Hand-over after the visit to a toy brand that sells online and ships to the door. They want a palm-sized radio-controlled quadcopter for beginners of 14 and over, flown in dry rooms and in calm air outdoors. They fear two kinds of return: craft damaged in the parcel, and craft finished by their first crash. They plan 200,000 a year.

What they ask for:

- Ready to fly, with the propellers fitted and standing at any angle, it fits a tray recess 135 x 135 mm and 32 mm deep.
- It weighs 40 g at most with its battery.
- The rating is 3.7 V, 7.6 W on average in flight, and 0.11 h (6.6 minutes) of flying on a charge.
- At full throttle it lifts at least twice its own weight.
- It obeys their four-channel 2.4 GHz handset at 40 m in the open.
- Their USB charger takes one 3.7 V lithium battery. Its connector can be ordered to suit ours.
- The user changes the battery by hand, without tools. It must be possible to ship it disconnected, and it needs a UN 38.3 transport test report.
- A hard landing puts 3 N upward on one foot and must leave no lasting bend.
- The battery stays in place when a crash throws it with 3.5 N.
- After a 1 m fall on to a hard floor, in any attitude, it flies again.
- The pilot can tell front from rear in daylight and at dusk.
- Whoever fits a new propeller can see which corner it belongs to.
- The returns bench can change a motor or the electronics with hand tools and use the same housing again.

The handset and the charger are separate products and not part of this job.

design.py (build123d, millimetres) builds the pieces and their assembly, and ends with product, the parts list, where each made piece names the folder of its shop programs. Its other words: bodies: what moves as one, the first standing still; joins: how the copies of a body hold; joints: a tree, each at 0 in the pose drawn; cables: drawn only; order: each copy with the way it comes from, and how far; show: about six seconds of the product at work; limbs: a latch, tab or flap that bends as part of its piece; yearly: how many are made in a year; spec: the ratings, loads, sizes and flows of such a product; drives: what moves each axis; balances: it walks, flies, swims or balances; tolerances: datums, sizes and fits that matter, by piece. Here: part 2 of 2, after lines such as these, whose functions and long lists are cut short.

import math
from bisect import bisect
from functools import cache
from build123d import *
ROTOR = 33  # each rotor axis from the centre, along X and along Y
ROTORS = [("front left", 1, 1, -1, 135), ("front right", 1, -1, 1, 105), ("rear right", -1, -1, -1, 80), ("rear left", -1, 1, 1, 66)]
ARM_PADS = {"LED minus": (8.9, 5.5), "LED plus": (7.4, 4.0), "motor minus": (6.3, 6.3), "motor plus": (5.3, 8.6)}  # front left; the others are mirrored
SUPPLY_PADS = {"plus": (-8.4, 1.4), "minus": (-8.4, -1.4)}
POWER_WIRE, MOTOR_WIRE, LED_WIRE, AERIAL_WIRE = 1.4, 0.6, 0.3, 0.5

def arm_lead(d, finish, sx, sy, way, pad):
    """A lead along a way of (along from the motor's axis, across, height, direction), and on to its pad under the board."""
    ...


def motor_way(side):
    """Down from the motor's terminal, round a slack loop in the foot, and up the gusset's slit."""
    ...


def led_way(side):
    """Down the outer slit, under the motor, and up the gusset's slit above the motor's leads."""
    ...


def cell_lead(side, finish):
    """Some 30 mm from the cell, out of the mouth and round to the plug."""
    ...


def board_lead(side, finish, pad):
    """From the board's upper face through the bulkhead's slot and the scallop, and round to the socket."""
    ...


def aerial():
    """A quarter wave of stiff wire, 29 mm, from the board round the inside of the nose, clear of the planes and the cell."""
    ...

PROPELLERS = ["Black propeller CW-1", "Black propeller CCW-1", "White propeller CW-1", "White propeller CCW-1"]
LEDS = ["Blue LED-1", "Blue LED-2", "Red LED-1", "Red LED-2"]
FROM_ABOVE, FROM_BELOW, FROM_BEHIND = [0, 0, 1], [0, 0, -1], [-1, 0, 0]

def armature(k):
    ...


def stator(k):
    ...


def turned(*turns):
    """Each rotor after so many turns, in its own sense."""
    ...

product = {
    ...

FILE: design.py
    # Rails. VBAT: the cell, 3.7 V (4.2 full), 2.1 A on average and 4.8 A flat out, through plug and socket to J1; pulling the plug is the stop.
    #        Plug and socket are made for 9 A steady and 15 A peak, and their leads are 24 AWG silicone wire.
    #        +3V0: regulator U4 from VBAT, 30 mA, for the controller U1, the gyro and accelerometer U2 and the radio U3, all on the board.
    # Motors, 1.2 A each: front left Q1 and J2, front right Q2 and J3, rear right Q3 and J4, rear left Q4 and J5; red and blue leads clockwise, white and black anticlockwise.
    # LEDs, from VBAT through a resistor each and switched by Q5: J6 to J9 in the same order, on enamelled pairs. There are no brakes or encoders.
    # Radio: a wire aerial on J10, whose far end is free.
    "cables": [
        *[arm_lead(MOTOR_WIRE, f"{colour} plastic", sx, sy, motor_way(side), ARM_PADS[pad]) for _, sx, sy, hand, _ in ROTORS
          for colour, side, pad in zip(("white", "black") if hand > 0 else ("red", "blue"), (1, -1), ("motor plus", "motor minus"))],
        *[arm_lead(LED_WIRE, finish, sx, sy, led_way(side), ARM_PADS[pad]) for _, sx, sy, _, _ in ROTORS
          for finish, side, pad in (("red plastic", 1, "LED plus"), ("copper", -1, "LED minus"))],
        cell_lead(1, "red plastic"), cell_lead(-1, "black plastic"),
        board_lead(1, "red plastic", SUPPLY_PADS["plus"]), board_lead(-1, "black plastic", SUPPLY_PADS["minus"]),
        aerial(),
    ],
    "order": [
        {"put": ["Upper frame-1"]},
        {"put": ["Control board-1"], "from": FROM_BELOW, "travel": 20},
        {"put": ["Board screw-1", "Board screw-2"], "from": FROM_BELOW, "travel": 28},
        {"put": LEDS, "from": FROM_ABOVE, "travel": 12},
        *[{"put": stator(k) + armature(k), "from": FROM_ABOVE, "travel": 18} for k in range(1, 5)],
        # The leads are now laid in the arms and soldered to the board's marked pads
        {"put": ["Bay liner-1"], "from": FROM_BELOW, "travel": 20},
        {"group": "belly", "steps": [{"put": ["Lower body-1"]}, {"put": ["Cell pad-1"], "from": FROM_ABOVE, "travel": 12}]},
        {"put": ["@belly"], "from": FROM_BELOW, "travel": 42},
        {"put": ["Body screw-1", "Body screw-2", "Body screw-3"], "from": FROM_BELOW, "travel": 60},
        {"put": PROPELLERS, "from": FROM_ABOVE, "travel": 30},
        {"put": ["Cell-1", "Cell plug-1"], "from": FROM_BEHIND, "travel": 56},
        {"put": ["Lead socket-1"], "from": [0, -1, 0], "travel": 10},  # it came in with the board, on its lead, and is only plugged in here
    ],
    "show": [
        {"light": True, "seconds": 0.5},
        {"move": turned(1, 1, 1, 1), "seconds": 1},  # armed
        {"move": turned(6, 6, 6, 6), "seconds": 1.5, "steady": True},  # climb
        {"move": turned(9, 9, 11, 11), "seconds": 1.5, "steady": True},  # forward: the rear pair runs faster
        {"move": turned(14, 12, 16, 14), "seconds": 1.5, "steady": True},  # yaw: one diagonal runs faster
    ],
    "spec": {"grams": 32, "size": [None, None, 29], "volts": 3.7, "watts": 7.6, "run_hours": 0.11,
             # A hard landing on one foot, at ten times the weight, and the cell thrown against its latch at fifty times its own
             "loads": [{"on": "Upper frame-1", "newtons": 3, "way": [0, 0, 1], "at": [ROTOR + 3, ROTOR, 0]}, {"on": "Cell-1", "newtons": 3.5, "way": FROM_BEHIND}]},
}
